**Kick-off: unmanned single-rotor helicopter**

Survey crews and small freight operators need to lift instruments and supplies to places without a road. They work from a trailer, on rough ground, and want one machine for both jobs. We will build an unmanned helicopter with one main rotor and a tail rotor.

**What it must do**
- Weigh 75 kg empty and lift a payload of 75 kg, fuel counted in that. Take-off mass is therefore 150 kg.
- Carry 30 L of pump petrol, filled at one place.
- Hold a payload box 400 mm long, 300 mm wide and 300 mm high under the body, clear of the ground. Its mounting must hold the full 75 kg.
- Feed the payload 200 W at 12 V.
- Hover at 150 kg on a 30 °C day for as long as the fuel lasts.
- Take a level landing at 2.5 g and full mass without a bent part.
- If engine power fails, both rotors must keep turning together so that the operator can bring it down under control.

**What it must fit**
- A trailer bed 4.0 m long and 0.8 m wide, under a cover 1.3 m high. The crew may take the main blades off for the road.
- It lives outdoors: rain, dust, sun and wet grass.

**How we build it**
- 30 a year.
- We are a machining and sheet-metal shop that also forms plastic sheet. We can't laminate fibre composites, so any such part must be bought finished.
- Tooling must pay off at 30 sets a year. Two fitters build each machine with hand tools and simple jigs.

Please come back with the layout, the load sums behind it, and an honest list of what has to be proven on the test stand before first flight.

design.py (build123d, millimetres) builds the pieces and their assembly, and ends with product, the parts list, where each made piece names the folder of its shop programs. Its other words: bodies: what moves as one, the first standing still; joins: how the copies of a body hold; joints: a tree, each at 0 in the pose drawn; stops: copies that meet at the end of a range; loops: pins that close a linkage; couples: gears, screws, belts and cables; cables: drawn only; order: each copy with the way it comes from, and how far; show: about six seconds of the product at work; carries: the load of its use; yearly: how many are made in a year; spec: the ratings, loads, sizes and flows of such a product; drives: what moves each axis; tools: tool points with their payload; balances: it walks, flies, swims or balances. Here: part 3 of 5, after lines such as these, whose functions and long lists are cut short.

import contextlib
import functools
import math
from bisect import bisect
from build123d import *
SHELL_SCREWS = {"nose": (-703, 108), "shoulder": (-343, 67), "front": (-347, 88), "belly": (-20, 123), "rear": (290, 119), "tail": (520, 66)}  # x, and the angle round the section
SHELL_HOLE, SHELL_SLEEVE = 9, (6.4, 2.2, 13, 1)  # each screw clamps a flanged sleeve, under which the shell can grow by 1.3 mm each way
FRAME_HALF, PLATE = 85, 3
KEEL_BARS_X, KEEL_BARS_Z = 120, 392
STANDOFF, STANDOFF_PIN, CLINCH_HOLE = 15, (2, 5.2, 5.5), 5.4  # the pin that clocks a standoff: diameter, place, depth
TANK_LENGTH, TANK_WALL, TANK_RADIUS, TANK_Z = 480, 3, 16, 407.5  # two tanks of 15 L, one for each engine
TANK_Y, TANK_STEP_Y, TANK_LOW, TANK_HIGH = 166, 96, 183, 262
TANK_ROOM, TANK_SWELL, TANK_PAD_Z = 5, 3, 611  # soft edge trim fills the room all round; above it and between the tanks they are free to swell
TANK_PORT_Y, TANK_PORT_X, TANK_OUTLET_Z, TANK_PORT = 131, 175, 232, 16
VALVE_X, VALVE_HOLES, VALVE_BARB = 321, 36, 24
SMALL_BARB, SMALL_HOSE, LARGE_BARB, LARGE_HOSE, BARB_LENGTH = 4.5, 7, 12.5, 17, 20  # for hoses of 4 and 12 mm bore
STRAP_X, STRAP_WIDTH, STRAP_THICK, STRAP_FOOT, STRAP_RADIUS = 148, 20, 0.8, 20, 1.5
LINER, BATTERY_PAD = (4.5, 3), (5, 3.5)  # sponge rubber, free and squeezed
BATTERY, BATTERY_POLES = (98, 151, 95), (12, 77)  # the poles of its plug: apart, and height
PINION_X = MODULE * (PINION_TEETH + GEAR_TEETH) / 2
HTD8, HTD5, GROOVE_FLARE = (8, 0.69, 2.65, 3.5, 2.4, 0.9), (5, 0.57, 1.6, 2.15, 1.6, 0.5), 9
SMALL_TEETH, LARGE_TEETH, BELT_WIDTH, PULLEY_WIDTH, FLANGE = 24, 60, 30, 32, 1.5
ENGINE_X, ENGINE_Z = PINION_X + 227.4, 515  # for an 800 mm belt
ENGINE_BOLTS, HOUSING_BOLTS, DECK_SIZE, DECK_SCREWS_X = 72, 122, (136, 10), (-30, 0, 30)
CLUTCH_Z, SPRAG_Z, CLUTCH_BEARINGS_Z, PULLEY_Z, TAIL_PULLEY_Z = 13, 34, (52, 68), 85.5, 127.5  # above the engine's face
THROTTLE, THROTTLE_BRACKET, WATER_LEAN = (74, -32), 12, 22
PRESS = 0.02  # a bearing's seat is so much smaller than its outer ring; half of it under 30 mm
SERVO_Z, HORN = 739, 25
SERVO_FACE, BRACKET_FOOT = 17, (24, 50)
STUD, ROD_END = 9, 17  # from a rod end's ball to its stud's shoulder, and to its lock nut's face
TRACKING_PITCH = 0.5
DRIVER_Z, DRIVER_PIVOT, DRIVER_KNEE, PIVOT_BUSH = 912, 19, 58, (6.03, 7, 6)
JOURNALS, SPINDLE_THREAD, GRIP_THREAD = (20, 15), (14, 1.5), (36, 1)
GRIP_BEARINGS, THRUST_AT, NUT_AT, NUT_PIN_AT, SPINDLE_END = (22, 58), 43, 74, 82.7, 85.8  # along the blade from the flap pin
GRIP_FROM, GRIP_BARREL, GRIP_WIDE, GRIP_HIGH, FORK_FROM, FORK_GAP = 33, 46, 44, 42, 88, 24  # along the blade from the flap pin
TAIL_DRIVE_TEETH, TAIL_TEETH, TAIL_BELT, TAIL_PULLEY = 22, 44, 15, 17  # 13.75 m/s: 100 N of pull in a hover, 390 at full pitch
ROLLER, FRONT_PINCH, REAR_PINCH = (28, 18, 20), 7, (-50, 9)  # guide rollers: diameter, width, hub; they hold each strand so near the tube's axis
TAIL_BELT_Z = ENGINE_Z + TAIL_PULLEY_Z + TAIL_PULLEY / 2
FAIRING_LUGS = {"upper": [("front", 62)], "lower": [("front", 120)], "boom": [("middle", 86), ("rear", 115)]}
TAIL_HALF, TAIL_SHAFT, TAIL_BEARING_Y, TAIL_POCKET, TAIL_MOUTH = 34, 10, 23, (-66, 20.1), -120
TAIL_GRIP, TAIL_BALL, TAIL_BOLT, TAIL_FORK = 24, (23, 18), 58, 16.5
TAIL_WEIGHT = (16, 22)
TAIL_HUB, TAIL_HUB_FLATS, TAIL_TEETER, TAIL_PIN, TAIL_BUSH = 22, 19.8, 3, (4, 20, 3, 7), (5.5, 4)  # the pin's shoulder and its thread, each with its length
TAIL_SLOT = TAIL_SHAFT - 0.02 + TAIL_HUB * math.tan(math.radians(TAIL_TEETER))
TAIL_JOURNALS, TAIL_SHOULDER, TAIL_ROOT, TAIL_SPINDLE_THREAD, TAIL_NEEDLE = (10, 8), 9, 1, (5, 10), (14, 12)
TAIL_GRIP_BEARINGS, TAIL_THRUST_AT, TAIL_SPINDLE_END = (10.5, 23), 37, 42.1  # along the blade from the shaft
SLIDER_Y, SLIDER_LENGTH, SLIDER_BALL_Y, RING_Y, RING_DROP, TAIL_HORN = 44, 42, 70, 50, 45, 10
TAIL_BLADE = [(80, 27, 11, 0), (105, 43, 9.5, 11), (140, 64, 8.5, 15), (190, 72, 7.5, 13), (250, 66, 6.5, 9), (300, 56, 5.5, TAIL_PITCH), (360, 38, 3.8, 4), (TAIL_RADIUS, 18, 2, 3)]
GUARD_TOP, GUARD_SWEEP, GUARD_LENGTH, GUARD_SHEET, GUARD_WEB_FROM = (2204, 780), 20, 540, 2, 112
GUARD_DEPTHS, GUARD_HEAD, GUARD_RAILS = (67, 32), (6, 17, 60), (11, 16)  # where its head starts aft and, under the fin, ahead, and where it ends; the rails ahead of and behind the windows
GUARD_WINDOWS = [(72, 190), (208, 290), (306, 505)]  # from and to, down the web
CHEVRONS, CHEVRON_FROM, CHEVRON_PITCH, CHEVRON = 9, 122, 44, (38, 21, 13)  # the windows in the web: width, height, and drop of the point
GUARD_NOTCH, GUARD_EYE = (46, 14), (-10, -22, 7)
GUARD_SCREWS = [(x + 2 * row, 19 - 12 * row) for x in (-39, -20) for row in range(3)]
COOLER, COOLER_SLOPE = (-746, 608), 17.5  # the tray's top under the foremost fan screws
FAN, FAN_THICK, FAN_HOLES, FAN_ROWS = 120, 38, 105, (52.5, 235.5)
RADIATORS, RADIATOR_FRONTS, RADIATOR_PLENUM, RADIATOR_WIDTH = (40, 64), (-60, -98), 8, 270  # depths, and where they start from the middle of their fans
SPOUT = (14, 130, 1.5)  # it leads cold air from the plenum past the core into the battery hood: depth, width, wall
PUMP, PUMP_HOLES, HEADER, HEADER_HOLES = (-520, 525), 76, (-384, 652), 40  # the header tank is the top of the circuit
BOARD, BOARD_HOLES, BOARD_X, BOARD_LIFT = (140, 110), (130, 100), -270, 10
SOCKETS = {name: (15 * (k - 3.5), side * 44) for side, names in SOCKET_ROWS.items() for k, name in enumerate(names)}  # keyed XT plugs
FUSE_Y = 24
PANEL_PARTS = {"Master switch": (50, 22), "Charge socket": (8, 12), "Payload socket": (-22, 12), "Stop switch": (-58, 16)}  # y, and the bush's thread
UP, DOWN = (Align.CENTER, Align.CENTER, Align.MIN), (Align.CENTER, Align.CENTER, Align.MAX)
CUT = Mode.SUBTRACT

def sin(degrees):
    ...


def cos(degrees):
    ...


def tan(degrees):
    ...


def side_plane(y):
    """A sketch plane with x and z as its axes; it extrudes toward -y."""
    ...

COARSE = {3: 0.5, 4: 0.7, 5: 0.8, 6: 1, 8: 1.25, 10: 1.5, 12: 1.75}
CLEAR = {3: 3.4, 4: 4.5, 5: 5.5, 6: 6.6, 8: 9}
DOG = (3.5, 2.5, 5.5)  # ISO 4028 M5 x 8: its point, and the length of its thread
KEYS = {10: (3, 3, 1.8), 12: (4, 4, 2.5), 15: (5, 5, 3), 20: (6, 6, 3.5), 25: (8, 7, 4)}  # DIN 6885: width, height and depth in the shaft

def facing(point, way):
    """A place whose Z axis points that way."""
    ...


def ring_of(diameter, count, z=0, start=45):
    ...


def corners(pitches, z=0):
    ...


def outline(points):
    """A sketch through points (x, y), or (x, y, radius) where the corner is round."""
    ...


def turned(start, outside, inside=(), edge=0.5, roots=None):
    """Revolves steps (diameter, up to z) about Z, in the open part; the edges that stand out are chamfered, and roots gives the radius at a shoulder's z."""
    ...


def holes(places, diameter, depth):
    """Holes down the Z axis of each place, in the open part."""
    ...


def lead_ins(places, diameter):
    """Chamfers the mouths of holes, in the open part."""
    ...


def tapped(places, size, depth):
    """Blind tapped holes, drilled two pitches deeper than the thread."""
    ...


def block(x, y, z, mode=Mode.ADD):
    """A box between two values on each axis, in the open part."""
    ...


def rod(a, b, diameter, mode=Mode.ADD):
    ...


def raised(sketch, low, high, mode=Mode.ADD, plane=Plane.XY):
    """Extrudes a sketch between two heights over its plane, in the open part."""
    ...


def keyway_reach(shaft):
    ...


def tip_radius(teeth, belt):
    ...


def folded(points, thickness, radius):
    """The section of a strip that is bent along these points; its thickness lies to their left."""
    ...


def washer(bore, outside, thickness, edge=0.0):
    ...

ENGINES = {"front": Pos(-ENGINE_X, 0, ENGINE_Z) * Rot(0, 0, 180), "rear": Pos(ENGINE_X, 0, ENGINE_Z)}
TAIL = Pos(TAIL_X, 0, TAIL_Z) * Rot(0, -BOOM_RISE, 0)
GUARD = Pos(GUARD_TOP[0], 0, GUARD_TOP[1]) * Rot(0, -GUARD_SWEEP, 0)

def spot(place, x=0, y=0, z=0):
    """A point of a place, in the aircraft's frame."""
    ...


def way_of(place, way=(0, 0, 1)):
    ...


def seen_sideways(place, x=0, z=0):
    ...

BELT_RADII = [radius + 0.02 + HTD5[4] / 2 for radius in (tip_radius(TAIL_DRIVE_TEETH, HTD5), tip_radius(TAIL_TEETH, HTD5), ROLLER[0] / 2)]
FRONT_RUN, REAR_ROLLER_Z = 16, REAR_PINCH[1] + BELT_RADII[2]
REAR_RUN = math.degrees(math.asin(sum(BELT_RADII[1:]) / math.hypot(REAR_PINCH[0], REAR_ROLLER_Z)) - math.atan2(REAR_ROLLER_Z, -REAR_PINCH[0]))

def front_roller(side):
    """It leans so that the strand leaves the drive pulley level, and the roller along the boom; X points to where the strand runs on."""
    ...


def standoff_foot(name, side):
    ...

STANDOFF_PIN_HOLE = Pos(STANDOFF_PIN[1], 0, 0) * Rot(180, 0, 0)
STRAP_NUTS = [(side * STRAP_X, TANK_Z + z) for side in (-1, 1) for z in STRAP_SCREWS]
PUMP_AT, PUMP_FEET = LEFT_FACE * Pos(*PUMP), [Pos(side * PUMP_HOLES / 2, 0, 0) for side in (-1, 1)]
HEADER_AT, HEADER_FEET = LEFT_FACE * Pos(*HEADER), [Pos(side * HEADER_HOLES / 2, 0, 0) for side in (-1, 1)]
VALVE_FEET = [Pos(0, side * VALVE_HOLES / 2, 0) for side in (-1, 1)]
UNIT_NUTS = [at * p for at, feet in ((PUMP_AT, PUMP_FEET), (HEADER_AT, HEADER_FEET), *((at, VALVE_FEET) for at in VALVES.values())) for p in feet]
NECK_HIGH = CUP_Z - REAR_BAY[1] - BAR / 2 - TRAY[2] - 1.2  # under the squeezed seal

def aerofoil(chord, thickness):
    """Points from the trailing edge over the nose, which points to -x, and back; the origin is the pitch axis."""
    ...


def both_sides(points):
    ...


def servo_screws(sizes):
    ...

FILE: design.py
def make_tail_hub():
    """Along Z through both spindles; the shaft lies along X."""
    (journal, tip), shoulder, neck, end = TAIL_JOURNALS, TAIL_SHOULDER, TAIL_THRUST_AT - 0.2, TAIL_SPINDLE_END
    with BuildPart() as hub:
        turned(-end, [(tip, -neck), (journal, -shoulder), (TAIL_HUB, shoulder), (journal, neck), (tip, end)], edge=0.4, roots={-shoulder: TAIL_ROOT, shoulder: TAIL_ROOT})
        for side in (-1, 1):
            block((-TAIL_HUB / 2, TAIL_HUB / 2), (side * TAIL_HUB_FLATS / 2, side * TAIL_HUB), (-shoulder, shoulder), CUT)
        with BuildSketch(Plane.YZ):
            SlotOverall(TAIL_SLOT, TAIL_SHAFT + 0.05, rotation=90)
        extrude(amount=TAIL_HUB, both=True, mode=CUT)
        cheeks = [facing((0, side * TAIL_HUB_FLATS / 2, 0), (0, side, 0)) for side in (-1, 1)]
        holes(cheeks[:1], TAIL_BUSH[0], TAIL_HUB_FLATS)
        lead_ins(cheeks, TAIL_BUSH[0])
        tapped([facing((0, 0, side * end), (0, 0, side)) for side in (-1, 1)], *TAIL_SPINDLE_THREAD)
    return hub.part


def make_tail_grip():
    half, start, end, (cup, long) = TAIL_GRIP / 2, TAIL_GRIP_BEARINGS[0], TAIL_BOLT + 11, TAIL_NEEDLE
    with BuildPart() as grip:
        raised(outline([(start, -half), (end, -half, 10), (end, half, 10), (start, half)]), -half, half)
        gap = TAIL_FORK / 2 + 0.12  # the blade bolt draws the fork shut
        raised(outline([(42, -gap, 4.2), (end + 5, -gap), (end + 5, gap), (42, gap, 4.2)]), -half, half, CUT, Plane.XZ)
        mouth = [facing((start, 0, 0), (-1, 0, 0))]
        holes(mouth, cup - PRESS, TAIL_GRIP_BEARINGS[1] + long - start)
        lead_ins(mouth, cup - PRESS)
        holes(mouth, TAIL_JOURNALS[0] + 0.5, TAIL_THRUST_AT - start)
        holes([facing((end, 0, 0), (1, 0, 0))], 16 - PRESS / 2, end - TAIL_THRUST_AT)
        holes([Pos(TAIL_BOLT, 0, half)], 5.1, TAIL_GRIP)
        holes([facing((TAIL_BALL[0], -half, 0), (0, -1, 0))], 3, 7)
    return grip.part


def make_tail_weight():
    """On the inner end of the blade bolt: it cancels the part of the blade's centrifugal twisting moment that grows with pitch, and leaves the servo 0.8 N m."""
    diameter, length = TAIL_WEIGHT
    with BuildPart() as weight:
        turned(0, [(10, 10), (diameter, length)], [(5.1, length)])
    return weight.part


def make_pitch_slider():
    top = SLIDER_BALL_Y - SLIDER_Y + 4
    with BuildPart() as slider:
        turned(0, [(17, 2.2), (16.2, 3.5), (17, 8.5), (19.5, top), (16, SLIDER_LENGTH)], edge=0)
        with BuildSketch(Plane.XY.offset(top - 8)):
            RectangleRounded(2 * TAIL_BALL[0] + 10, TAIL_GRIP, 2)
        extrude(amount=8)
        holes([Pos(0, 0, SLIDER_LENGTH)], TAIL_SHAFT + 0.03, SLIDER_LENGTH)
        block((0, keyway_reach(TAIL_SHAFT)), (-1.55, 1.55), (0, SLIDER_LENGTH), CUT)
        tapped([facing((side * TAIL_BALL[0], side * TAIL_GRIP / 2, top - 4), (0, side, 0)) for side in (-1, 1)], 3, 6)
    return slider.part


def make_pitch_ring():
    with BuildPart() as ring:
        with BuildSketch(Plane.XY.offset(-5)) as section:
            Circle(16)
            with Locations(((RING_DROP - STUD) / 2, 0)):
                Rectangle(RING_DROP - STUD, 10)
            fillet([v for v in section.vertices() if 10 < v.X < 16], 4)
        extrude(amount=10)
        holes([Pos(0, 0, 2.5)], 26 - PRESS / 2, 7.5)
        holes([Pos(0, 0, -2.5)], 27.2, 1.3)
        holes([Pos(0, 0, 5)], 23, 10)
        tapped([facing((RING_DROP - STUD, 0, 0), (1, 0, 0))], 5, 8.5)
    return ring.part


GUARD_SECTION = [(x, side * (TAIL_HALF + GUARD_SHEET)) for side in (-1, 1) for x in (0, -GUARD_DEPTHS[0])[::side]]


def on_flange(x, down):
    """A point of the guard's side, level with the point so far down its web: X aft, the web's back at 0."""
    return x, -down - x * tan(GUARD_SWEEP)


def flange_edge(down):
    deep, shallow = GUARD_DEPTHS
    return (deep - shallow) * max(down - GUARD_HEAD[2], 0) / (GUARD_LENGTH - GUARD_HEAD[2]) - deep


def on_housing(x, z):
    return seen_sideways(GUARD.inverse() * TAIL, x, z)


def guard_side():
    """The outline of both flanges, with their windows and holes."""
    (top, brow, neck), (ahead, behind) = GUARD_HEAD, GUARD_RAILS
    front = [(*on_flange(flange_edge(down), down), radius) for down, radius in ((brow, 8), (neck, 40), (GUARD_LENGTH, 4))]
    with BuildSketch(mode=Mode.PRIVATE) as side:
        add(outline([(0, -top, 3), *front, (-4 * GUARD_SHEET, -GUARD_LENGTH), (0, -GUARD_LENGTH)]))
        for ends in GUARD_WINDOWS:
            window = [(flange_edge(down) + ahead, down) for down in ends] + [(-behind, down) for down in ends[::-1]]
            add(outline([(*on_flange(x, down), min(5, -0.4 * (flange_edge(down) + ahead + behind))) for x, down in window]), mode=CUT)
        with Locations([on_housing(*p) for p in GUARD_SCREWS]):
            Circle(CLEAR[4] / 2, mode=CUT)
        with Locations(GUARD_EYE[:2]):
            Circle(GUARD_EYE[2] / 2, mode=CUT)
    return side.sketch


def make_tail_guard():
    half, (wide, high, drop), (gap, deep) = TAIL_HALF + GUARD_SHEET, CHEVRON, GUARD_NOTCH
    with BuildPart() as guard:
        raised(folded(GUARD_SECTION, GUARD_SHEET, GUARD_SHEET), -GUARD_LENGTH, GUARD_DEPTHS[0])
        raised(guard_side(), -half, half, Mode.INTERSECT, Plane.XZ)
        block((-2 * GUARD_SHEET - 0.5, 1), (-half, half), (-GUARD_WEB_FROM, 0), CUT)
        with BuildSketch(Plane.YZ):
            with Locations([(0, -CHEVRON_FROM - k * CHEVRON_PITCH) for k in range(CHEVRONS)]):
                add(outline([(-wide / 2, 0, 2), (0, -drop, 4), (wide / 2, 0, 2), (wide / 2 - 2, -high, 3), (0, -high - drop, 4), (2 - wide / 2, -high, 3)]))
            with Locations((0, -GUARD_LENGTH)):
                RectangleRounded(gap, 2 * deep, deep - 2)
        extrude(amount=-GUARD_SHEET, mode=CUT)
        with BuildSketch(side_plane(half)):  # the right flange slides up past the shaft
            x, z = (v - TAIL_SHAFT / 2 - 2 for v in on_housing(0, 0))
            add(outline([(x, z, TAIL_SHAFT / 2 + 2), (1, z), (1, -z), (x, -z)]))
        extrude(amount=GUARD_SHEET, mode=CUT)
    return guard.part


# ---- Standard parts and bought units
CAP_HEADS = {3: (5.5, 2.5), 4: (7, 3), 5: (8.5, 4), 6: (10, 5), 8: (13, 6), 10: (16, 8)}  # ISO 4762: head, key
BUTTON_HEADS = {3: (5.7, 1.65, 2), 4: (7.6, 2.2, 2.5), 5: (9.5, 2.75, 3), 8: (14, 4.4, 5)}  # ISO 7380: head, height, key
LOCK_NUTS = {3: (5.5, 2.4, 4), 4: (7, 3.2, 5), 5: (8, 4.7, 6.2), 6: (10, 5.2, 7), 8: (13, 6.8, 9.2), 10: (16, 8.4, 11.4)}  # ISO 10511: flats, thread, height
BEARINGS = {"6004": (20, 42, 12), "6005": (25, 47, 12), "6203": (17, 40, 12), "6304": (20, 52, 15), "NA4902": (15, 28, 13), "CSK20": (20, 47, 14), "6900": (10, 22, 6), "6803": (17, 26, 5), "6812": (60, 78, 10)}


def hexagon(flats, low, high, mode=Mode.ADD):
    raised(outline([(flats / 2 / cos(30) * cos(a), flats / 2 / cos(30) * sin(a)) for a in range(0, 360, 60)]), low, high, mode)


def cap_screw(size, length):
    head, key = CAP_HEADS[size]
    with BuildPart() as screw:
        turned(-length, [(size, 0), (head, size)], edge=size / 10)
        hexagon(key, 0.45 * size, size, CUT)
    return screw.part


def button_screw(size, length):
    head, high, key = BUTTON_HEADS[size]
    with BuildPart() as screw:
        revolve(Plane.XZ * outline([(0, -length), (size / 2, -length), (size / 2, 0), (head / 2, 0), (head / 2, 0.4 * high, 0.4 * high), (0.62 * key, high), (0, high)]), Axis.Z)
        hexagon(key, 0.3 * high, high, CUT)
    return screw.part


def set_screw(size, length):
    with BuildPart() as screw:
        turned(-length, [(size, 0)], edge=0.3)
        hexagon(size / 2, -size / 2, 0, CUT)
    return screw.part


def dog_screw():
    """The root of its point lies at the origin."""
    point, long, threaded = DOG
    with BuildPart() as screw:
        turned(-long, [(point, 0), (5, threaded)], edge=0.3)
        hexagon(2.5, threaded - 2.5, threaded, CUT)
    return screw.part


def castle_nut():
    with BuildPart() as part:
        add(nut(SPINDLE_THREAD[0], 21, 7, 11))
        with Locations([Pos(0, 0, 7) * Rot(0, 0, turn) for turn in (30, 90, 150)]):
            Box(24, 3.5, 4, align=UP, mode=CUT)
    return part.part


def nut(size, flats, thread, high=0):
    with BuildPart() as part:
        hexagon(flats, 0, thread)
        if high:
            turned(thread - 1, [(0.94 * flats, high)])
        holes([Pos(0, 0, 20)], size, 20)
    return part.part


def lock_nut(size):
    return nut(size, *LOCK_NUTS[size])


def strap_liner():
    with BuildPart() as liner:
        for out, mode in ((LINER[1], Mode.ADD), (LINER[1] - LINER[0], CUT)):
            edge = [(-TANK_STEP_Y, -out), (-TANK_Y - out, -out, 2), (-TANK_Y - out, TANK_HIGH + out, 2), (-TANK_STEP_Y, TANK_HIGH + out)]
            raised(outline(edge), -STRAP_WIDTH / 2, STRAP_WIDTH / 2, mode, Plane.YZ)
    return liner.part


def edge_trim(length, lip):
    with BuildPart() as trim:
        block((-TANK_ROOM, lip), (-PLATE, PLATE), (-length / 2, length / 2))
        block((0, lip), (-PLATE / 2, PLATE / 2), (-length / 2, length / 2), CUT)
    return trim.part


def shell_sleeve():
    shank, long, flange, thick = SHELL_SLEEVE
    return stepped(0, [(shank, long), (flange, long + thick)], [(5.1, long + thick)], 0)


def grommet(bore, hole, sheet):
    return stepped(-sheet - 1.5, [(hole + 1.6, -sheet), (hole, 0), (hole + 4, 1.5)], [(bore + 0.4, 1.5)])


def slotted_nut():
    with BuildPart() as part:
        turned(0, [(32, 6)], [(20, 6)])
        with PolarLocations(16, 4):
            Box(4, 4, 12, mode=CUT)
    return part.part


def stepped(start, outside, inside=(), edge=0.3):
    with BuildPart() as part:
        turned(start, outside, inside, edge)
    return part.part


def bearing_ring(number, outer):
    bore, outside, width = BEARINGS[number]
    race = bore + 0.32 * (outside - bore)
    return washer(race + 0.6, outside, width) if outer else washer(bore, race, width)


def circlip(bore, outside, thickness):
    with BuildPart() as clip:
        add(washer(bore, outside, thickness))
        block((0, outside), (-bore / 12, bore / 12), (0, thickness), CUT)
    return clip.part


def parallel_key(shaft, length):
    width, height, depth = KEYS[shaft]
    with BuildPart() as key:
        with BuildSketch(Plane.YZ.offset(shaft / 2 - depth)):
            SlotOverall(length, width, rotation=90)
        extrude(amount=height)
    return key.part


def ball_stud(ball, neck, reach, size, thread):
    """The ball at the origin, the stud toward -Z."""
    with BuildPart() as stud:
        Sphere(ball / 2)
        turned(-reach - thread, [(size, 1 - reach), (neck, 0)], edge=0)
        hexagon(size + 2, -reach, 1.6 - reach)
    return stud.part


def rod_end():
    """Its eye about Z, its shank and lock nut along +X."""
    with BuildPart() as part:
        Cylinder(7, 6)
        rod((5, 0, 0), (ROD_END + 12, 0, 0), 5)
        rod((ROD_END - 3, 0, 0), (ROD_END, 0, 0), 8.5)
        Sphere(4.54, mode=CUT)
    return part.part


def ball_link(length):
    with BuildPart() as link:
        rod((2, 0, 0), (length - 2, 0, 0), 3.2)
        with Locations((0, 0), (length, 0)):
            Cylinder(4.2, 3.4)
            Sphere(2.79, mode=CUT)
    return link.part


def servo_case(sizes):
    """Its face on z = 0, its length along X."""
    long, wide, deep, shaft, behind, ear, along, _, screw, spline = sizes
    with BuildPart() as case:
        with Locations((long / 2 - shaft, 0, 0)):
            Box(long, wide, deep, align=DOWN)
            fillet(case.edges().filter_by(Axis.Z), 3)
            with Locations((0, 0, -behind)):
                Box(along + 2 * screw, wide - 2, ear, align=DOWN)
        holes(servo_screws(sizes), CLEAR[screw], ear)
        holes([Pos()], spline + 0.1, 10)
    return case.part


def servo_output(sizes, horn=0, face=0):
    with BuildPart() as output:
        turned(-9.95, [(sizes[-1], 6)], edge=0)
        if horn:
            with BuildSketch(Plane.XY.offset(1)):
                Circle(sizes[-1])
                SlotCenterPoint((horn / 2, 0), (horn, 0), 10)
                with Locations((horn, 0)):
                    Circle(5 / 2, mode=CUT)
            extrude(amount=face - 1)
    return output.part


COUPLING_SCREWS = [facing((7, 0, z), (1, 0, 0)) for z in (3, 24)]


def make_throttle_coupling():
    with BuildPart() as coupling:
        turned(0, [(14, 28)], [(6.02, 28)])
        holes(COUPLING_SCREWS, 3, 5)
    return coupling.part


def barbs(tips, diameter, length):
    """Hose barbs that end at these places, in the open part."""
    with Locations(*tips):
        Cylinder(diameter / 2, length, align=DOWN)
    holes(tips, 0.7 * diameter, 10)


FUEL_INLET, WATER_PORTS = Pos(85, -8, 0), [facing((44, 133, -45), (1, 0, 0)), Pos(-9, -124, -45) * Rot(WATER_LEAN, 0, 0) * Pos(0, 0, 34)]
WATER_IN, WATER_OUT = (port * Pos(0, 0, BARB_LENGTH) for port in WATER_PORTS)


def engine():
    """An opposed twin with water jackets, starter-generator, carburettor and silencer; its mounting face on z = 0."""
    with BuildPart() as unit:
        turned(-112, [(108, -88), (70, -84), (100, 0), (50, 4)], edge=1)
        for side in (-1, 1):
            with BuildSketch(side_plane(side * 84)):
                with Locations((side * 9, -45)):
                    RectangleRounded(70, 70, 16)
            extrude(amount=44, both=True)
            rod((side * 9, side * 120, -45), (side * 9, side * 140, -45), 58)
            rod((side * 9, side * 140, -45), (side * 9, side * 162, -45), 18)
            with BuildLine(side_plane(side * 62), mode=Mode.PRIVATE) as header:
                FilletPolyline((20, -58), (106, -58), (106, -90), radius=18)
            sweep(Plane((20, side * 62, -58), z_dir=(1, 0, 0)) * Face(Wire.make_circle(11)), header.wire())
        rod((106, -78, -104), (106, 78, -104), 64)
        rod((106, 0, -110), (106, 0, -168), 24)
        rod((106, 0, -130), (106, 0, -168), 21, CUT)
        rod((40, 0, THROTTLE[1]), (94, 0, THROTTLE[1]), 40)
        rod((94, 0, THROTTLE[1]), (130, 0, THROTTLE[1]), 60)
        with Locations(WATER_PORTS):
            Cylinder(8, 20, align=DOWN)
        holes(WATER_PORTS, 12, 13)
        barbs([FUEL_INLET], SMALL_BARB, 20)
        rod((THROTTLE[0], 0, THROTTLE[1]), (THROTTLE[0], -40, THROTTLE[1]), 14)
        rod((THROTTLE[0], 0, THROTTLE[1]), (THROTTLE[0], -40, THROTTLE[1]), 6.1, CUT)
        holes([Pos(0, 0, 4)], 25.1, 64)
        holes(ring_of(ENGINE_BOLTS, 4), 6, 14)
    return unit.part


def crankshaft():
    with BuildPart() as crank:
        turned(-59.95, [(25, CLUTCH_Z), (20, CLUTCH_Z + 10.5)])
        block((8, 12.5), (-3, 3), (CLUTCH_Z, CLUTCH_Z + 10))
        holes([Pos(0, 0, CLUTCH_Z + 10.5)], 8, 20)
    return crank.part

def main_belt():
    """The back of the belt, round the tips of both pulleys; its teeth are left off"""
    apart, large, small = ENGINE_X - PINION_X, tip_radius(LARGE_TEETH, HTD8), tip_radius(SMALL_TEETH, HTD8)
    turn = math.degrees(math.acos((large - small) / apart))
    with BuildPart() as belt:
        with BuildSketch():
            for grow, mode in ((HTD8[4], Mode.ADD), (0.02, CUT)):
                a, b = [[Vector(x + (r + grow) * cos(turn), side * (r + grow) * sin(turn)) for side in (1, -1)] for x, r in ((0, large), (apart, small))]
                with BuildLine():
                    ThreePointArc(a[0], (-large - grow, 0), a[1])
                    ThreePointArc(b[0], (apart + small + grow, 0), b[1])
                    for ends in zip(a, b):
                        Line(*ends)
                make_face(mode=mode)
        extrude(amount=BELT_WIDTH)
    return belt.part


def tail_belt():
    """A quarter twist between the guide rollers leads the left strand, which runs aft, onto the top of the tail pulley: the upper blade moves aft, nose first. Its teeth are left off"""
    near, far, guide = BELT_RADII
    drive, driven = Pos(ENGINE_X, 0, TAIL_BELT_Z), TAIL * Rot(-90, 0, 0)  # both turn anticlockwise about their Z

    def section(wheel, radius, angle):
        return wheel * Rot(0, 0, angle) * Pos(radius, 0, 0)

    def corners_of(place, way=1):
        return [spot(place, way * x * HTD5[4] / 2, 0, z * TAIL_BELT / 2) for x, z in ((1, 1), (-1, 1), (-1, -1), (1, -1))]

    def wrap(wheel, radius, start, end, way=1):
        return [corners_of(section(wheel, radius, angle), way) for angle in (start, (start + end) / 2, end)]
    arcs, spans = [wrap(drive, near, 90 - FRONT_RUN, 270 + FRONT_RUN), wrap(driven, far, -90 - REAR_RUN, 90 + REAR_RUN)], []
    for side in (-1, 1):
        roller = front_roller(side)
        front = wrap(roller, guide, 0, side * way_of(roller, (0, side, 0)).get_angle(way_of(TAIL, (1, 0, 0))), -1)
        rear = wrap(driven * Pos(REAR_PINCH[0], side * REAR_ROLLER_Z, 0), guide, -side * 90, side * (REAR_RUN - 90), -1)
        start, end = (sum(ring, Vector()) / 4 for ring in (front[2], rear[0]))
        twist = -way_of(roller).get_angle(way_of(driven))
        boom = Axis((0, 0, 0), way_of(TAIL, (1, 0, 0)))
        arcs += [front, rear]
        spans += [[arcs[0][1 - side], front[0]], [rear[2], arcs[1][1 + side]], [[start + (end - start) * (k / 6) + (p - start).rotate(boom, twist * k / 6) for p in front[2]] for k in range(7)]]
    rails = [[Edge.make_three_point_arc(*run) for run in zip(*arc)] for arc in arcs] + [[Edge.make_spline(list(run), parameters=list(range(len(run)))) for run in zip(*span)] for span in spans]
    return Solid(Shell([Face.make_surface_from_curves(four[k - 1], four[k]) for four in rails for k in range(4)])).fix()


def tail_blade():
    """Carbon-epoxy on a foam core, with a solid, bushed root; it pulls 1.9 kN."""
    with BuildPart() as blade:
        sections, neck, half = [], TAIL_BLADE[0][0], TAIL_FORK / 2
        for radius, chord, thickness, twist in TAIL_BLADE:
            skin = Edge.make_spline([Vector(p) for p in aerofoil(chord, thickness)], parameters=list(range(25)))
            sections.append(Plane.YZ.offset(radius).location * Rot(0, 0, -twist) * Wire([skin, Edge.make_line(skin @ 1, skin @ 0)]))
        raised(outline([(TAIL_BOLT - 11, -12, 10), (neck - 14, -12, 8), (neck, -8.5), (neck, 19.2), (neck - 14, 12, 8), (TAIL_BOLT - 11, 12, 10)]), -half, half)
        raised(outline(both_sides([(0, half), (TAIL_BOLT + 11, half), (neck, TAIL_BLADE[0][2] / 2 + 0.3)])), -30, 30, Mode.INTERSECT, Plane.XZ)
        add(Solid.make_loft(sections))
        holes([Pos(TAIL_BOLT, 0, half)], 5.1, TAIL_FORK)
    return blade.part


def fan_frame():
    with BuildPart() as frame:
        with BuildSketch():
            RectangleRounded(FAN - 0.6, FAN - 0.6, 5)
            Circle(FAN / 2 - 3, mode=CUT)
        extrude(amount=FAN_THICK)
        for turn in (30, 120):
            Box(FAN - 4, 5, 3, rotation=(0, 0, turn), align=UP)
        turned(0, [(44, 4), (16, 22)])
        holes(corners((FAN_HOLES, FAN_HOLES), FAN_THICK), CLEAR[4], FAN_THICK)
    return frame.part


def fan_impeller():
    with BuildPart() as impeller:
        for k in range(7):
            with Locations(Rot(0, 0, 360 * k / 7) * Pos(38, 0, 20) * Rot(40, 0, 0)):
                Box(40, 30, 1.5)
        Cylinder(FAN / 2 - 5, 60, mode=Mode.INTERSECT)
        turned(5, [(46, FAN_THICK - 3)], edge=2)
        holes([Pos(0, 0, 22.05)], 16.1, 22)
    return impeller.part


def fan_guard():
    reach = FAN_HOLES / math.sqrt(2)
    with BuildPart() as guard:
        for k in range(8):
            with Locations((0, 0, 2.4)):
                Torus(11 + 6.5 * k, 0.8)
        with BuildSketch():
            for turn in (45, 135):
                Rectangle(2 * reach, 2.4, rotation=turn)
            with GridLocations(FAN_HOLES, FAN_HOLES, 2, 2):
                Circle(4.2)
                Circle(CLEAR[4] / 2, mode=CUT)
        extrude(amount=2)
    return guard.part


def radiator_barb(row, side):
    """All point aft but the rear right one, which faces the front radiator."""
    x, way = (RADIATOR_FRONTS[row] + 20, -1) if row and side > 0 else (20 - FAN / 2, 1)
    return facing((x + 26 * way, side * 124, -RADIATORS[row] - 12), (way, 0, 0))


RADIATOR_BLEEDS = [Pos(FAN / 2 - 2, y, -7) * Rot(0, 0, -turn) * facing((12, 0, 0), (1, 0, 0)) for y, turn in ((-131, 35), (-126, 0))]  # at their highest edges


def radiator(row):
    front = RADIATOR_FRONTS[row]
    with BuildPart() as unit:
        block((front, FAN / 2), (-RADIATOR_WIDTH / 2, RADIATOR_WIDTH / 2), (-RADIATORS[row], 0))
        with Locations([(x, 0) for x in range(40, front + 8, -8) if abs(x + FAN_HOLES / 2) > 8]):
            Box(5, 232, 2 * RADIATORS[row], mode=CUT)
        for side in (-1, 1):
            if front < -FAN / 2:
                block((front + 4, FAN_HOLES / 2 - 8), (side * 14, side * (FAN - 14)), (-RADIATOR_PLENUM, 0), CUT)
            holes([Pos(0, side * FAN / 2, 0) * p for p in corners((FAN_HOLES, FAN_HOLES))], 4, 10)
            elbow = spot(radiator_barb(row, side), z=-26)
            rod(elbow + (0, 0, 13), elbow - (0, 0, 8), 16)
            barbs([radiator_barb(row, side)], LARGE_BARB, 26)
        barbs([RADIATOR_BLEEDS[row]], SMALL_BARB, 12)
        if front < -FAN / 2:
            deep, wide, wall = SPOUT
            raised(outline([(front, 0), (front - deep, 0), (front - deep, deep * tan(COOLER_SLOPE) - RADIATORS[row]), (front, -RADIATORS[row])]), -wide / 2, wide / 2, plane=Plane.XZ)
            block((front - deep + wall, front), (wall - wide / 2, wide / 2 - wall), (-RADIATORS[row], 0), CUT)
            for side in (-1, 1):
                block((front, front + 4), (side * 14, side * (wide / 2 - wall)), (-RADIATOR_PLENUM, 0), CUT)
    return unit.part


PUMP_IN, PUMP_OUT, PUMP_FEED = facing((-46, 18, 36), (-1, 0, 0)), facing((46, -18, 45), (1, 0, 0)), facing((46, 18, 24), (1, 0, 0))


def coolant_pump():
    with BuildPart() as unit:
        turned(0, [(62, 62)], edge=2)
        Box(PUMP_HOLES + 12, 16, 3, align=UP)
        holes([p * Pos(0, 0, 3) for p in PUMP_FEET], CLEAR[4], 3)
        barbs([PUMP_IN, PUMP_OUT, PUMP_FEED], LARGE_BARB, 40)
    return unit.part


HEADER_OUT, HEADER_BLEEDS = facing((0, -10, 24), (0, -1, 0)), [facing((-38, 44, z), (-1, 0, 0)) for z in (56, 38)]


def header_tank():
    """Y is up, and Z away from the side plate."""
    with BuildPart() as unit:
        block((-28, 28), (8, 79), (8, 76))
        fillet(unit.edges(), 5)
        block((-22, 22), (8, 18), (0, 16))
        block((-26, 26), (-7, 18), (0, 3))
        rod((0, 78, 38), (0, 92, 38), 32)
        holes([p * Pos(0, 0, 3) for p in HEADER_FEET], CLEAR[4], 3)
        barbs([HEADER_OUT], LARGE_BARB, 20)
        barbs(HEADER_BLEEDS, SMALL_BARB, 12)
    return unit.part


VALVE_IN, VALVE_OUT = (facing((side * VALVE_BARB, 0, TANK_PORT_Y - FRAME_HALF - PLATE), (side, 0, 0)) for side in (-1, 1))


def fuel_valve():
    with BuildPart() as unit:
        add(housing(22, 24, 52, VALVE_FEET))
        barbs([VALVE_IN, VALVE_OUT], SMALL_BARB, 14)
    return unit.part


def housing(long, wide, high, feet=(), foot=3):
    """A bought box, with a flange where it has screw holes."""
    with BuildPart() as box:
        Box(long, wide, high, align=UP)
        fillet(box.edges().filter_by(Axis.Z), 4)
        if feet:
            Box(max(long, 2 * feet[-1].position.X + 10), max(wide, 2 * feet[-1].position.Y + 10), foot, align=UP)
            holes([Pos(0, 0, foot) * p for p in feet], CLEAR[4], foot)
    return box.part


BATTERY_PLUS, BATTERY_MINUS = (facing((side * BATTERY_POLES[0] / 2, BATTERY[1] / 2 + 6, BATTERY_POLES[1]), (0, 1, 0)) for side in (-1, 1))
AUTOPILOT, CONTROLLER = (80, 72, 36), (80, 78, 44)


def side_socket(box, side, x, z):
    return facing((x, side * (box[1] / 2 + 6), z), (0, side, 0))


AUTOPILOT_SOCKETS = {**{name: facing((-AUTOPILOT[0] / 2 - 6, y, 26), (-1, 0, 0)) for name, y in (("left servo", -24), ("speed", -8), ("rear servo", 24))},
                     **{name: side_socket(AUTOPILOT, -1, x, 26) for name, x in (("left tank", -15), ("rear throttle", 0), ("tail servo", 15))},
                     **{name: side_socket(AUTOPILOT, 1, x, 26) for name, x in (("right servo", -15), ("supply", 0), ("receiver", 15))},
                     **{name: side_socket(AUTOPILOT, 1, x, 13) for name, x in (("engines", -15), ("front throttle", 0), ("right tank", 15))}}
CONTROLLER_SOCKETS = {**{name: Pos(x, y, CONTROLLER[2] + 6) for name, x, y in (("generator 1", 0, 24), ("generator 2", 26, -2), ("ignition", 26, 18))},
                      **{f"{end} {name}": side_socket(CONTROLLER, side, x, 16) for end, side in zip(ENGINES, (1, -1)) for name, x in (("engine", 4), ("valve", 18))},
                      "autopilot": side_socket(CONTROLLER, 1, 18, 30)}


def with_sockets(box, mouths):
    """A bought box with keyed round sockets."""
    with BuildPart() as unit:
        add(box)
        with Locations(*mouths):
            Cylinder(5.5, 7, align=DOWN)
        holes(mouths, 9.2, 3)
        with Locations(*(mouth * Pos(5, 0, 0) for mouth in mouths)):
            Box(2, 2, 3, align=DOWN, mode=CUT)
    return unit.part


def pillar(diameter, high, size, depth):
    """A spacer or rubber mount with a thread in each end."""
    with BuildPart() as part:
        Cylinder(diameter / 2, high, align=UP)
        holes([Pos(0, 0, high), Rot(180, 0, 0)], size, depth)
    return part.part


def shoulder_screw(shoulder, length, size, threaded):
    with BuildPart() as screw:
        turned(-length - threaded, [(size, -length), (shoulder - 0.02, 0), (shoulder + 4, 0.75 * shoulder)], edge=0.3)
        hexagon(shoulder / 2, shoulder / 3, 0.75 * shoulder, CUT)
    return screw.part


MASTER_STUDS = 22


def master_switch():
    """Its body lies on z = 0, with two studs above and the bush and knob below."""
    with BuildPart() as switch:
        turned(-10, [(PANEL_PARTS["Master switch"][1], 0), (44, 26)])
        block((-10, 10), (-3, 3), (-24, -10))
        for side in (-1, 1):
            rod((side * MASTER_STUDS / 2, 0, 25), (side * MASTER_STUDS / 2, 0, 40), 6)
    return switch.part


def panel_socket():
    return stepped(-12, [(12, 0), (20, 22)], [(0, 10), (15, 22)])


def make_power_board():
    with BuildPart() as board:
        Box(*BOARD, 1.6, align=UP)
        holes(corners(BOARD_HOLES, 1.6), 3.2, 1.6)
        holes([Pos(x, math.copysign(FUSE_Y, y), 1.6) for name, (x, y) in SOCKETS.items() if "generator" in name], 2.4, 1.6)  # for the pegs of two fuse holders
    return board.part


# ---- Pieces: material and finish of what is made, and what is bought
AL6061, AL7075, AL5052 = "aluminium 6061-T6", "aluminium 7075-T6", "aluminium 5052-H32"
STEEL, GEAR_STEEL, STAINLESS = "alloy steel 42CrMo4", "case-hardening steel 16MnCr5", "stainless steel 304"
MADE = [
    ("ASA", "white plastic", ["Left shell", "Right shell", "Left fairing", "Right fairing", "Tip cap", "Fin post", *(f"{name.title()} lug" for name in FAIRING_LUGS)]),
    ("ASA", "black plastic", ["Skid plug"]),
    ("plywood", "birch", ["Front former", "Middle former", "Rear former"]),
    (AL6061, "aluminium", ["Bow", "Front bow", "Skid", "Bow saddle", "Bow cap", "Cross bar", "Payload plate", "Filler neck", "Engine deck", "Clutch housing", "Gear case", "Gear lid",
                           "Mast tower", "Servo bracket", "Scissor post", "Tube clamp", "Tail tube", "Tension ring", "Roller bridge", "Throttle bracket", "Throttle coupling", *(f"{name.title()} standoff" for name in SHELL_SCREWS)]),
    (AL6061, "white paint", ["Main blade spar"]),
    (AL5052, "white paint", ["Main blade skin"]),
    ("foam", "#e6e4da plastic", ["Main blade core"]),  # rigid PVC foam of 60 kg/m3
    (AL6061, "black anodised aluminium", ["Side plate", "Tail housing"]),
    (AL7075, "aluminium", ["Hook", "Engine pulley", "Pinion pulley", "Push rod", "Lower swash ring", "Upper swash ring", "Driver collar", "Driver arm", "Jointed link", "Hub block", "Hub yoke", "Pin cap",
                           "Swash ball seat", "Stop sleeve",
                           "Grip collar", "Blade grip", "Pitch arm", "Pitch link", "Root strap", "Root filler", "Tail drive pulley", "Tail pulley", "Tail shaft spacer", "Pitch ring"]),
    (AL7075, "black anodised aluminium", ["Tail grip"]),
    (AL5052, "aluminium", ["Boom deck", "Battery tray", "Battery hood", "Avionics tray", "Power tray", "Switch panel"]),
    (AL5052, "black paint", ["Cooler tray"]),
    (AL5052, "#e0400f paint", ["Tail guard"]),
    (STEEL, "blackened steel", ["Clutch", "Clutch drum", "Clutch shaft", "Clutch spacer", "Mast", "Teeter pin", "Grip spacer", "Spindle washer", "Tail shaft"]),
    (GEAR_STEEL, "steel", ["Main gear", "Pinion", "Spindle", "Tail hub"]),
    (STAINLESS, "stainless steel", ["Battery strap", "Tank strap", "Crank washer", "End washer", "Tail washer", "Engine pulley flange", "Tail drive flange", "Tail pulley flange", "Tail weight"]),
    ("phosphor bronze", "bronze", ["Pitch slider"]),
    ("HDPE", "#e6e4da plastic", ["Tank"]),
    ("acetal (POM)", "#dcdcd0 plastic", ["Filler cup"]),
    ("acetal (POM)", "black plastic", ["Swash ball"]),
    ("rubber NBR", "black rubber", ["Tank pad"]),
    ("foam", "black rubber", ["Battery pad"]),
    ("rubber EPDM", "black rubber", ["Teeter buffer"]),  # 90 Shore A
    ("FR4", "green", ["Power board"]),
]
PIECES = {name: {"folder": name.lower().replace(" ", "_"), "material": material, "finish": finish} for material, finish, names in MADE for name in names}


def thread(male, size, place, length, pitch=None):
    """A thread that runs down the Z axis of its place."""
    return {"male": male, "d": size, "pitch": pitch or COARSE[size], "from": list(spot(place)), "to": list(spot(place, z=-length))}


def bought(name, sold_as, grams=None, finish="steel", material="steel", **more):
    PIECES[name] = {"bought": sold_as, **({"grams": grams, "finish": finish, "material": material} if grams else {}), **more}
    return name


PIECES["Battery strap"]["flexible"] = PIECES["Tank strap"]["flexible"] = True
PIECES["Grip collar"]["threads"] = [thread(True, GRIP_THREAD[0], Pos(0, 0, THRUST_AT), THRUST_AT - GRIP_FROM - 2, GRIP_THREAD[1])]
PIECES["Blade grip"]["threads"] = [thread(False, GRIP_THREAD[0], facing((GRIP_FROM, 0, 0), (-1, 0, 0)), THRUST_AT - GRIP_FROM + 1, GRIP_THREAD[1])]
PIECES["Filler cup"]["threads"] = [thread(True, 24, Pos(0, 0, -3), 12, 1.5)]
PIECES["Filler neck"]["threads"] = [thread(False, 24, Pos(0, 0, NECK_HIGH), 18, 1.5)]

ENGINE_UNIT = "two-stroke petrol motor, 170 cc opposed twin, liquid-cooled, 13 kW at 7500 rpm, 16.5 N m, with crank sensor, ignition, 12 V 400 W starter-generator, carburettor and silencer"
THRUST_UNIT, SPRAG_UNIT = "cylindrical roller thrust bearing 81104 TN, 20 x 35 x 10", "sprag freewheel bearing CSK20, 20 x 47 x 14"
SWASH_SERVO, FAST_SERVO = "brushless servo 12 V 10 N m with position sensor and horn", "brushless servo 12 V 3.2 N m with position sensor"
ROD_END_UNIT, BALL_LINK_UNIT, FAN_UNIT = "rod end M5 with ball stud and lock nut", "double ball link with M3 ball studs", "fan 120 x 38, 12 V 48 W, 430 m3/h"
FINE_ROD_END_UNIT = "rod end M5 x 0.5 with M5 ball stud and lock nut"
ROLLER_UNIT = "smooth idler roller 28 x 18 on two sealed ball bearings, 6 mm bore"
# Bearings as ordered, with the grams of each ring. Tight seats take up the wider clearance; what the gearbox's oil doesn't reach is sealed, and greased for life
BEARING_ORDERS = {"6004": ("sealed ball bearing 6004-2RS C3, 20 x 42 x 12", 22, 47), "6304": ("sealed ball bearing 6304-2RS C3, 20 x 52 x 15", 46, 98),
                  "6005": ("sealed ball bearing 6005-2RS C4, 25 x 47 x 12", 26, 54), "6203": ("ball bearing 6203 C4, 17 x 40 x 12", 21, 44),
                  "6900": ("sealed ball bearing 6900-2RS C3, 10 x 22 x 6", 3, 7), "6803": ("sealed ball bearing 6803-2RS C3, 17 x 26 x 5", 3, 5),
                  "6812": ("sealed thin-section ball bearing 61812, 60 x 78 x 10", 42, 62), "NA4902": ("needle roller bearing NA4902, 15 x 28 x 13, packed with grease", 11, 24)}
bought("Engine", ENGINE_UNIT, 6600, "grey paint", "aluminium", threads=[thread(False, 6, p, 14) for p in ring_of(ENGINE_BOLTS, 4)] + [thread(False, 12, p, 13) for p in WATER_PORTS])
bought("Crankshaft", ENGINE_UNIT, 300, threads=[thread(False, 8, Pos(0, 0, CLUTCH_Z + 10.5), 20)])
bought("Throttle spindle", ENGINE_UNIT, 15)
bought("Swash servo", SWASH_SERVO, 260, "black anodised aluminium", "aluminium")
bought("Swash servo horn", SWASH_SERVO, 14, "aluminium", "aluminium", threads=[thread(False, 5, Pos(HORN, 0, SERVO_FACE - STUD), 7)])
bought("Small servo", FAST_SERVO, 72, "black anodised aluminium", "aluminium")
bought("Tail servo horn", FAST_SERVO, 7, "aluminium", "aluminium", threads=[thread(False, 5, Pos(TAIL_HORN, 0, 8), 7)])
bought("Throttle servo shaft", FAST_SERVO, 3)
bought("Rod end", ROD_END_UNIT, 9, threads=[thread(True, 5, facing((ROD_END, 0, 0), (-1, 0, 0)), 12)])
bought("Rod end stud", ROD_END_UNIT, 5, threads=[thread(True, 5, Pos(0, 0, -STUD), 7)])
bought("Fine rod end", FINE_ROD_END_UNIT, 9, threads=[thread(True, 5, facing((ROD_END, 0, 0), (-1, 0, 0)), 12, TRACKING_PITCH)])
bought("Fine rod end stud", FINE_ROD_END_UNIT, 5, threads=[thread(True, 5, Pos(0, 0, -STUD), 7)])
bought("Ball link", BALL_LINK_UNIT, 1, "black plastic", "PA6")
bought("Ball link stud", BALL_LINK_UNIT, 1.2, threads=[thread(True, 3, Pos(0, 0, -6), 4.5)])
bought("Fan frame", FAN_UNIT, 290, "black plastic", "PBT-GF30")
bought("Fan impeller", FAN_UNIT, 90, "#3a3a3c plastic", "PBT-GF30")
bought("Fan guard", "wire finger guard for 120 mm fans", 28, "chrome")
RADIATOR_THREADS = [thread(False, 4, Pos(0, side * FAN / 2, 0) * p, 10) for side in (-1, 1) for p in corners((FAN_HOLES, FAN_HOLES))]
bought("Radiator", "aluminium radiator for two 120 mm fans, 40 thick, with elbows and bleed nipple, filled with coolant", 1250, "black paint", "aluminium", threads=RADIATOR_THREADS)
bought("Rear radiator", "aluminium radiator 158 x 270 x 56, with a plenum for two 120 mm fans and its cold-air spout, elbows and bleed nipple, filled with coolant", 2300, "black paint", "aluminium", threads=RADIATOR_THREADS)
bought("Coolant pump", "brushless coolant pump 12 V 60 W, 20 L/min at 0.6 bar", 600, "black plastic", "PPS-GF40")
bought("Header tank", "aluminium header tank 0.25 L with 1.1 bar pressure cap, half filled", 300, "black anodised aluminium", "aluminium")
bought("Fuel valve", "solenoid valve for petrol, 12 V 5 W, normally closed, 3 mm bore, barbs for 4 mm hose", 85, "black plastic", "brass")
bought("Level sender", "capacitive fuel level sender 5 V, 10 x 250 probe", 60, "aluminium", "aluminium")
bought("Battery", "LiFePO4 battery 12.8 V 10 Ah, 30 A, case 151 x 98 x 95, with protection, thermistor and fuse", 1150, "dark grey plastic", "ABS")
bought("Autopilot", "helicopter autopilot 12 V 12 W with inertial sensors and data radio", 420, "black anodised aluminium", "aluminium")
bought("Engine controller", "twin engine controller 12 V with governor, ignition and starter-generator drives", 650, "black anodised aluminium", "aluminium")
bought("Satellite receiver", "GNSS receiver 12 V 1 W with antenna and compass, CAN", 40, "black plastic", "ABS")
bought("Master switch", "sealed battery isolator switch 12 V 100 A with M22 bush", 110, "black plastic", "PA6-GF30", threads=[thread(True, 22, Pos(), 10, 1)])
bought("Master switch nut", "panel nut M22 x 1", 6, threads=[thread(False, 22, Pos(0, 0, 4), 4, 1)])
bought("Stop switch", "sealed latching stop button 12 V 6 A, 30 mm head, M16 bush", 22, "#c0281e plastic", "PA6-GF30", threads=[thread(True, 16, Pos(), 12, 1)])
bought("Switch nut", "panel nut M16 x 1", 2, threads=[thread(False, 16, Pos(0, 0, 3), 3, 1)])
bought("Charge socket", "keyed panel charging socket 12 V with 10 A fuse and M12 bush", 14, "black plastic", "PA6-GF30", threads=[thread(True, 12, Pos(), 12, 1)])
bought("Payload socket", "keyed panel socket 12 V 20 A with M12 bush", 14, "black plastic", "PA6-GF30", threads=[thread(True, 12, Pos(), 12, 1)])
bought("Socket nut", "panel nut M12 x 1", 2, threads=[thread(False, 12, Pos(0, 0, 3), 3, 1)])
bought("Rubber mount", "silicone gel mount 15 x 15, 7 N/mm, M4 female both ends", 6, "black rubber", "silicone", threads=[thread(False, 4, p, 6.5) for p in (Pos(0, 0, 15), Rot(180, 0, 0))])
bought("Board spacer", "threaded spacer M3 x 10", 1.4, "stainless steel", "stainless steel", threads=[thread(False, 3, Pos(0, 0, BOARD_LIFT), BOARD_LIFT)])
bought("Main belt", "high-torque toothed belt HTD CXP 800-8M-30", 135, "black rubber", "rubber")
bought("Tail belt", "high-torque toothed belt HTD CXP 5M-15, made endless at 3950", 220, "black rubber", "rubber")
bought("Tail blade", "carbon-epoxy tail rotor blade for an 800 mm rotor, 72 chord, root bushed for M5, sold in balanced pairs", 70, "black plastic", "carbon fibre")
bought("Guide roller", ROLLER_UNIT, 26, "aluminium", "aluminium")
bought("Guide roller hub", ROLLER_UNIT, 8)
bought("Roller pin", "ISO2338 6x60")
bought("Roller spacer", "plain spacer 6.2 x 10 x 10", 1.3, "aluminium", "aluminium")
bought("Jack screw, thread lock", "ISO4026 M5x25")
bought("Clutch lining", "flexible friction lining 18 x 1.5, cut to length", 13, "#5a4a3a plastic", "bakelite")
bought("Sprag bearing inner ring", SPRAG_UNIT, 30)
bought("Sprag bearing outer ring", SPRAG_UNIT, 80)
bought("Shim ring", "shim ring DIN 988 20 x 28 x 1", 2.4)
bought("Slotted nut", "self-locking bearing nut KM4, M20 x 1", 19, threads=[thread(False, 20, Pos(0, 0, 6), 6, 1)])
bought("Shaft seal", "radial shaft seal 17 x 30 x 7 NBR", 6, "black rubber", "rubber NBR")
bought("Mast seal", "radial shaft seal 25 x 32 x 4 NBR", 3, "black rubber", "rubber NBR")
bought("Sight glass", "oil sight glass M12 x 1.5 with sealing ring", 7, "aluminium", "aluminium", threads=[thread(True, 12, Pos(), 8, 1.5)])
bought("Breather", "breather plug M8", 8, "stainless steel", "stainless steel", threads=[thread(True, 8, Pos(), 10)])
bought("Drain plug", "magnetic drain plug M8 with sealing ring", 9, "stainless steel", "stainless steel", threads=[thread(True, 8, Pos(), 12)])
bought("Speed sensor", "Hall gear tooth sensor M8, 12 V", 14, "stainless steel", "stainless steel", threads=[thread(True, 8, Pos(), 16)])
bought("Needle bush", "sealed drawn cup needle roller bearing HK 2020.2RS, 20 x 26 x 20", 23)
bought("Thrust bearing shaft race", THRUST_UNIT, 24)
bought("Thrust bearing housing race", THRUST_UNIT, 13)
bought("Tail thrust bearing shaft race", "thrust ball bearing F8-16M, 8 x 16 x 5", 2)
bought("Tail thrust bearing housing race", "thrust ball bearing F8-16M, 8 x 16 x 5", 2)
bought("Tail needle bush", "drawn cup needle roller bearing HK 1012.RS, sealed at one end, 10 x 14 x 12, packed with grease", 4.3)
bought("Tail teeter bush", "steel bush with PTFE liner, 4 x 5.5 x 4", 0.3, "stainless steel", "stainless steel")
bought("Tail teeter pin", "shoulder screw 4 x 20, M3, 12.9", 3.4, "blackened steel", threads=[thread(True, TAIL_PIN[2], Pos(0, 0, -TAIL_PIN[1]), TAIL_PIN[3])])
bought("Washer M3", "ISO7089 M3")
bought("Flap bush", "steel bush with PTFE fabric liner, 14 x 16 x 15", 5, "stainless steel", "stainless steel")
bought("Teeter bush", "flanged steel bush with PTFE fabric liner, 12 x 14 x 12", 5, "stainless steel", "stainless steel")
bought("Pivot bush", "self-lubricating plastic plain bush 6 x 7 x 6", 0.1, "dark grey plastic", "PA6")
bought("Flap pin", "hardened dowel pin DIN 6325 14 x 45", 54)
bought("Dowel", "ISO2338 6x20")
bought("Spindle nut", "thin castle nut DIN 979 M14 x 1.5, class 05", 16, threads=[thread(False, SPINDLE_THREAD[0], Pos(0, 0, 11), 11, SPINDLE_THREAD[1])])
bought("Nut pin", "spring pin ISO 8752 3 x 20", 0.7, "blackened steel", "spring steel")
bought("Dog screw, thread lock", "dog point set screw ISO 4028 M5 x 8", 0.8, "blackened steel", threads=[thread(True, 5, Pos(0, 0, DOG[2]), DOG[2])])
bought("Set screw, thread lock", "ISO4026 M3x4")
bought("Shoulder screw, thread lock", "shoulder screw ISO 7379 6 x 8, M5", 5, "blackened steel", threads=[thread(True, 5, Pos(0, 0, -8), 7)])
bought("Tank fitting", "push-in fuel tank grommet with barbs for 4 mm hose, NBR, 16 mm hole", 6, "black rubber", "rubber NBR")
bought("Filler fitting", "push-in fuel tank grommet with barb for 12 mm hose, NBR, 16 mm hole", 8, "black rubber", "rubber NBR")
bought("Sender grommet", "push-in fuel tank grommet for a 10 mm probe, NBR, 16 mm hole", 2, "black rubber", "rubber NBR")
bought("Edge trim", "sponge rubber edge trim for 3 mm plate, 140 long", 6, "black rubber", "rubber NBR")
bought("Long edge trim", "rubber edge trim for 3 mm plate, NBR, 270 long", 12, "black rubber", "rubber NBR")
bought("Standoff pin", "spring pin ISO 8752 2 x 8", 0.1, "blackened steel", "spring steel")
bought("Shell sleeve", "flanged compression limiter for M5, 6.4 x 2.2, flange 13 x 1", 1.1, "stainless steel", "stainless steel")
bought("Strap liner", "self-adhesive sponge rubber tape 20 x 4.5, cut to length", 6, "black rubber", "foam")
bought("Clinch nut", "CLINCH M4")
bought("Threaded insert", "INSERT M5x8")
bought("Filler seal", "flat seal 24 x 30 x 1.5, NBR", 0.5, "black rubber", "rubber NBR")
bought("Lead grommet", "rubber grommet, 5 mm bore, for an 8 mm hole in 2 mm sheet", 0.6, "black rubber", "rubber NBR")
bought("Hose barb", "barb for 12 mm hose, M12 with sealing ring", 12, "aluminium", "aluminium", threads=[thread(True, 12, Pos(), 12)])
bought("Filler plug", "vented filler plug 16 mm, NBR", 9, "grey rubber", "rubber NBR")

# ---- Layout: where each copy lies, on which body, and in what order it goes in
AT, BODIES, JOINS, JOINTS, STOPS, LOOPS, COUPLES, DRIVES = {}, {"frame": []}, [], [], [], [], [], []
ORDER = []
OPEN_GROUPS = [ORDER]
LEFT, RIGHT, ABOVE, BELOW = Vector(0, -1, 0), Vector(0, 1, 0), Vector(0, 0, 1), Vector(0, 0, -1)
FLIP, ALONG_X, ALONG_Y = Rot(180, 0, 0), Rot(0, 90, 0), Rot(-90, 0, 0)
TURNS = [Rot(0, 0, 0), Rot(0, 0, 180)]


def copy_of(piece, body, place):
    AT.setdefault(piece, []).append(place)
    BODIES.setdefault(body, []).append(f"{piece}-{len(AT[piece])}")
    return BODIES[body][-1]


def step(copies, way, travel=60, **more):
    OPEN_GROUPS[-1].append({"put": copies, **({"from": [round(v, 5) for v in way], "travel": travel} if way else {}), **more})


def fit(piece, body, place, way=None, travel=60, joins=(), **more):
    """One copy, put in along its own Z axis unless a way is given."""
    name = copy_of(piece, body, place)
    step([name], None if more else way or way_of(place), travel, **more)
    JOINS.extend([name, other, how] for other, how in joins)
    return name


def fit_all(piece, body, places, travel=40):
    """Copies that each go in along their own Z axis; those that go the same way share a step."""
    ways = {}
    for place in places:
        ways.setdefault(tuple(round(v, 5) for v in way_of(place)), []).append(copy_of(piece, body, place))
    for way, names in ways.items():
        step(names, way, travel)
    return [name for names in ways.values() for name in names]


@contextlib.contextmanager
def group(name, way=None, travel=200, **more):
    """What is built on the bench, and then put in as one."""
    OPEN_GROUPS.append([])
    yield
    steps = OPEN_GROUPS.pop()
    OPEN_GROUPS[-1].append({"group": name, "steps": steps})
    step(["@" + name], way, travel, **more)


def screws(size, length, body, places):
    return fit_all(bought(f"Screw M{size}x{length}, thread lock", f"ISO4762 M{size}x{length}"), body, places, length + 5)


def buttons(size, length, body, places):
    return fit_all(bought(f"Button screw M{size}x{length}, thread lock", f"ISO7380 M{size}x{length}"), body, places, length + 5)


def lock_nuts(size, length, grip, body, places):
    fit_all(bought(f"Lock nut M{size}", f"ISO10511 M{size}"), body, [p * Pos(0, 0, -grip) * FLIP for p in places], length - grip + 2)


def bolts(size, length, grip, body, places):
    screws(size, length, body, places)
    lock_nuts(size, length, grip, body, places)


def fitted_bolts(size, length, grip, body, places):
    """For the rotors' shear joints: the plain shank runs through both shear planes."""
    shank = grip - 2
    piece = bought(f"Fitted bolt M{size}x{length}", f"close-tolerance aircraft bolt with socket head, M{size} x {length}, plain shank {shank}, 12.9", round(0.0062 * size ** 2 * (length + 2 * size), 1),
                   "blackened steel", threads=[thread(True, size, Pos(0, 0, -shank), length - shank)])
    fit_all(piece, body, places, length + 5)
    lock_nuts(size, length, grip, body, places)


def bearing(number, place, inner, outer, way=None, travel=60):
    """inner and outer: the body of each ring, and the copy that it is pressed on or in. Shaft seats are k5, and drawn at their nominal size"""
    sold_as, *grams = BEARING_ORDERS[number]
    rings = [copy_of(bought(f"Bearing {number} {ring} ring", sold_as, mass), seat[0], place) for ring, seat, mass in zip(("inner", "outer"), (inner, outer), grams)]
    JOINS.extend([ring, seat[1], "press"] for ring, seat in zip(rings, (inner, outer)) if seat[1])
    step(rings, way or way_of(place), travel)


def key(shaft, length, body, place, into):
    """Its seat is P9, and drawn at the nominal width"""
    return fit(bought(f"Key {KEYS[shaft][0]}x{length}", f"parallel key DIN 6885 A {KEYS[shaft][0]} x {KEYS[shaft][1]} x {length}", round(KEYS[shaft][0] * KEYS[shaft][1] * length * 0.0075, 1)),
               body, place, way_of(place, (1, 0, 0)), 6, [(into, "press")])


def clip(standard, size, grams, body, place, into, way=None):
    return fit(bought(f"Circlip {size}", f"circlip without lugs, for a DIN {standard} groove, {size}", grams, "blackened steel", "spring steel", flexible=True), body, place, way, 40, [(into, "snap")])


def joint(name, kind, on, place, travel=None, **more):
    JOINTS.append({"name": name, "type": kind, "on": on, "moves": name, "at": list(spot(place)), "axis": list(way_of(place)), **({"range": travel} if travel else {}), **more})


def aimed(ball, toward, stud):
    """The place of a rod end: its ball, the point that its shank aims at, and its stud's place."""
    along, axis = (toward - ball).normalized(), way_of(stud)
    return Plane(ball, along, axis - along * axis.dot(along)).location


def rod_end_on(body, stud_body, stud, toward, piece="Rod end"):
    ball = stud * Pos(0, 0, STUD)
    eye = aimed(spot(ball), toward, stud)
    step([copy_of(piece, body, eye), copy_of(f"{piece} stud", stud_body, ball)], way_of(eye, (-1, 0, 0)), 20)
    return eye


def pivot_bush(body, place, into):
    fit("Pivot bush", body, place * Pos(0, 0, -PIVOT_BUSH[2] / 2), travel=12, joins=[(into, "press")])


def jointed_link(body, place):
    pivot_bush(body, place, fit("Jointed link", body, place))


def ball_rod(piece, body, first, second, end="Rod end"):
    """A rod between two studs (body, place): a ball joint at the first, and a loop closed at the second."""
    a, b = (spot(stud, z=STUD) for _, stud in (first, second))
    fit(piece, body, aimed(a, b, first[1]) * Pos(ROD_END, 0, 0) * ALONG_X)
    rod_end_on(body, *first, b)
    rod_end_on(body, *second, a, end)
    joint(body, "ball", first[0], facing(a, b - a))
    LOOPS.append({"between": [body, second[0]], "at": list(b), "axis": list((b - a).normalized()), "type": "ball"})


def on_plates(points, sides=(-1, 1)):
    return [facing((x, side * (FRAME_HALF + PLATE), z), (0, side, 0)) for side in sides for x, z in points]


def side_frame(side):
    plate = fit("Side plate", "frame", side_plane(side * (FRAME_HALF + PLATE / 2) + PLATE / 2).location)
    for name in SHELL_SCREWS:
        foot = standoff_foot(name, side)
        with group(f"{name} standoff {1 + (side < 0)}", way_of(foot), 20):
            post = fit(f"{name.title()} standoff", "frame", foot)
            fit("Standoff pin", "frame", foot * STANDOFF_PIN_HOLE * Pos(0, 0, -STANDOFF_PIN[2]), travel=10, joins=[(post, "press")])
        screws(5, 12, "frame", [foot * Pos(0, 0, -PLATE) * FLIP])
    for place in on_plates(STRAP_NUTS + [seen_sideways(p) for p in UNIT_NUTS if spot(p).Y * side > 0], [side]):
        fit("Clinch nut", "frame", place * Pos(0, 0, -PLATE) * FLIP, travel=15, joins=[(plate, "press")])
    for turn in TURNS:
        edge = Pos(0, side * (FRAME_HALF + PLATE / 2), TANK_Z + TANK_LOW / 2) * turn * Pos(TANK_LENGTH / 2 + TANK_ROOM, 0, 0)
        fit("Edge trim", "frame", edge, way_of(edge, (-1, 0, 0)), 15, [(plate, "glue")])
    for z, turn in ((-TANK_ROOM, 90), (TANK_LOW + TANK_SWELL + TANK_ROOM, -90)):
        edge = Pos(0, side * (FRAME_HALF + PLATE / 2), TANK_Z + z) * Rot(0, turn, 0)
        fit("Long edge trim", "frame", edge, way_of(edge, (-1, 0, 0)), 15, [(plate, "glue")])
    for x in (-KEEL_BARS_X, KEEL_BARS_X):
        fit("Tank pad", "frame", Plane((x, side * (FRAME_HALF + PLATE), TANK_PAD_Z), (0, 0, 1), (0, side, 0)).location, travel=15, joins=[(plate, "glue")])
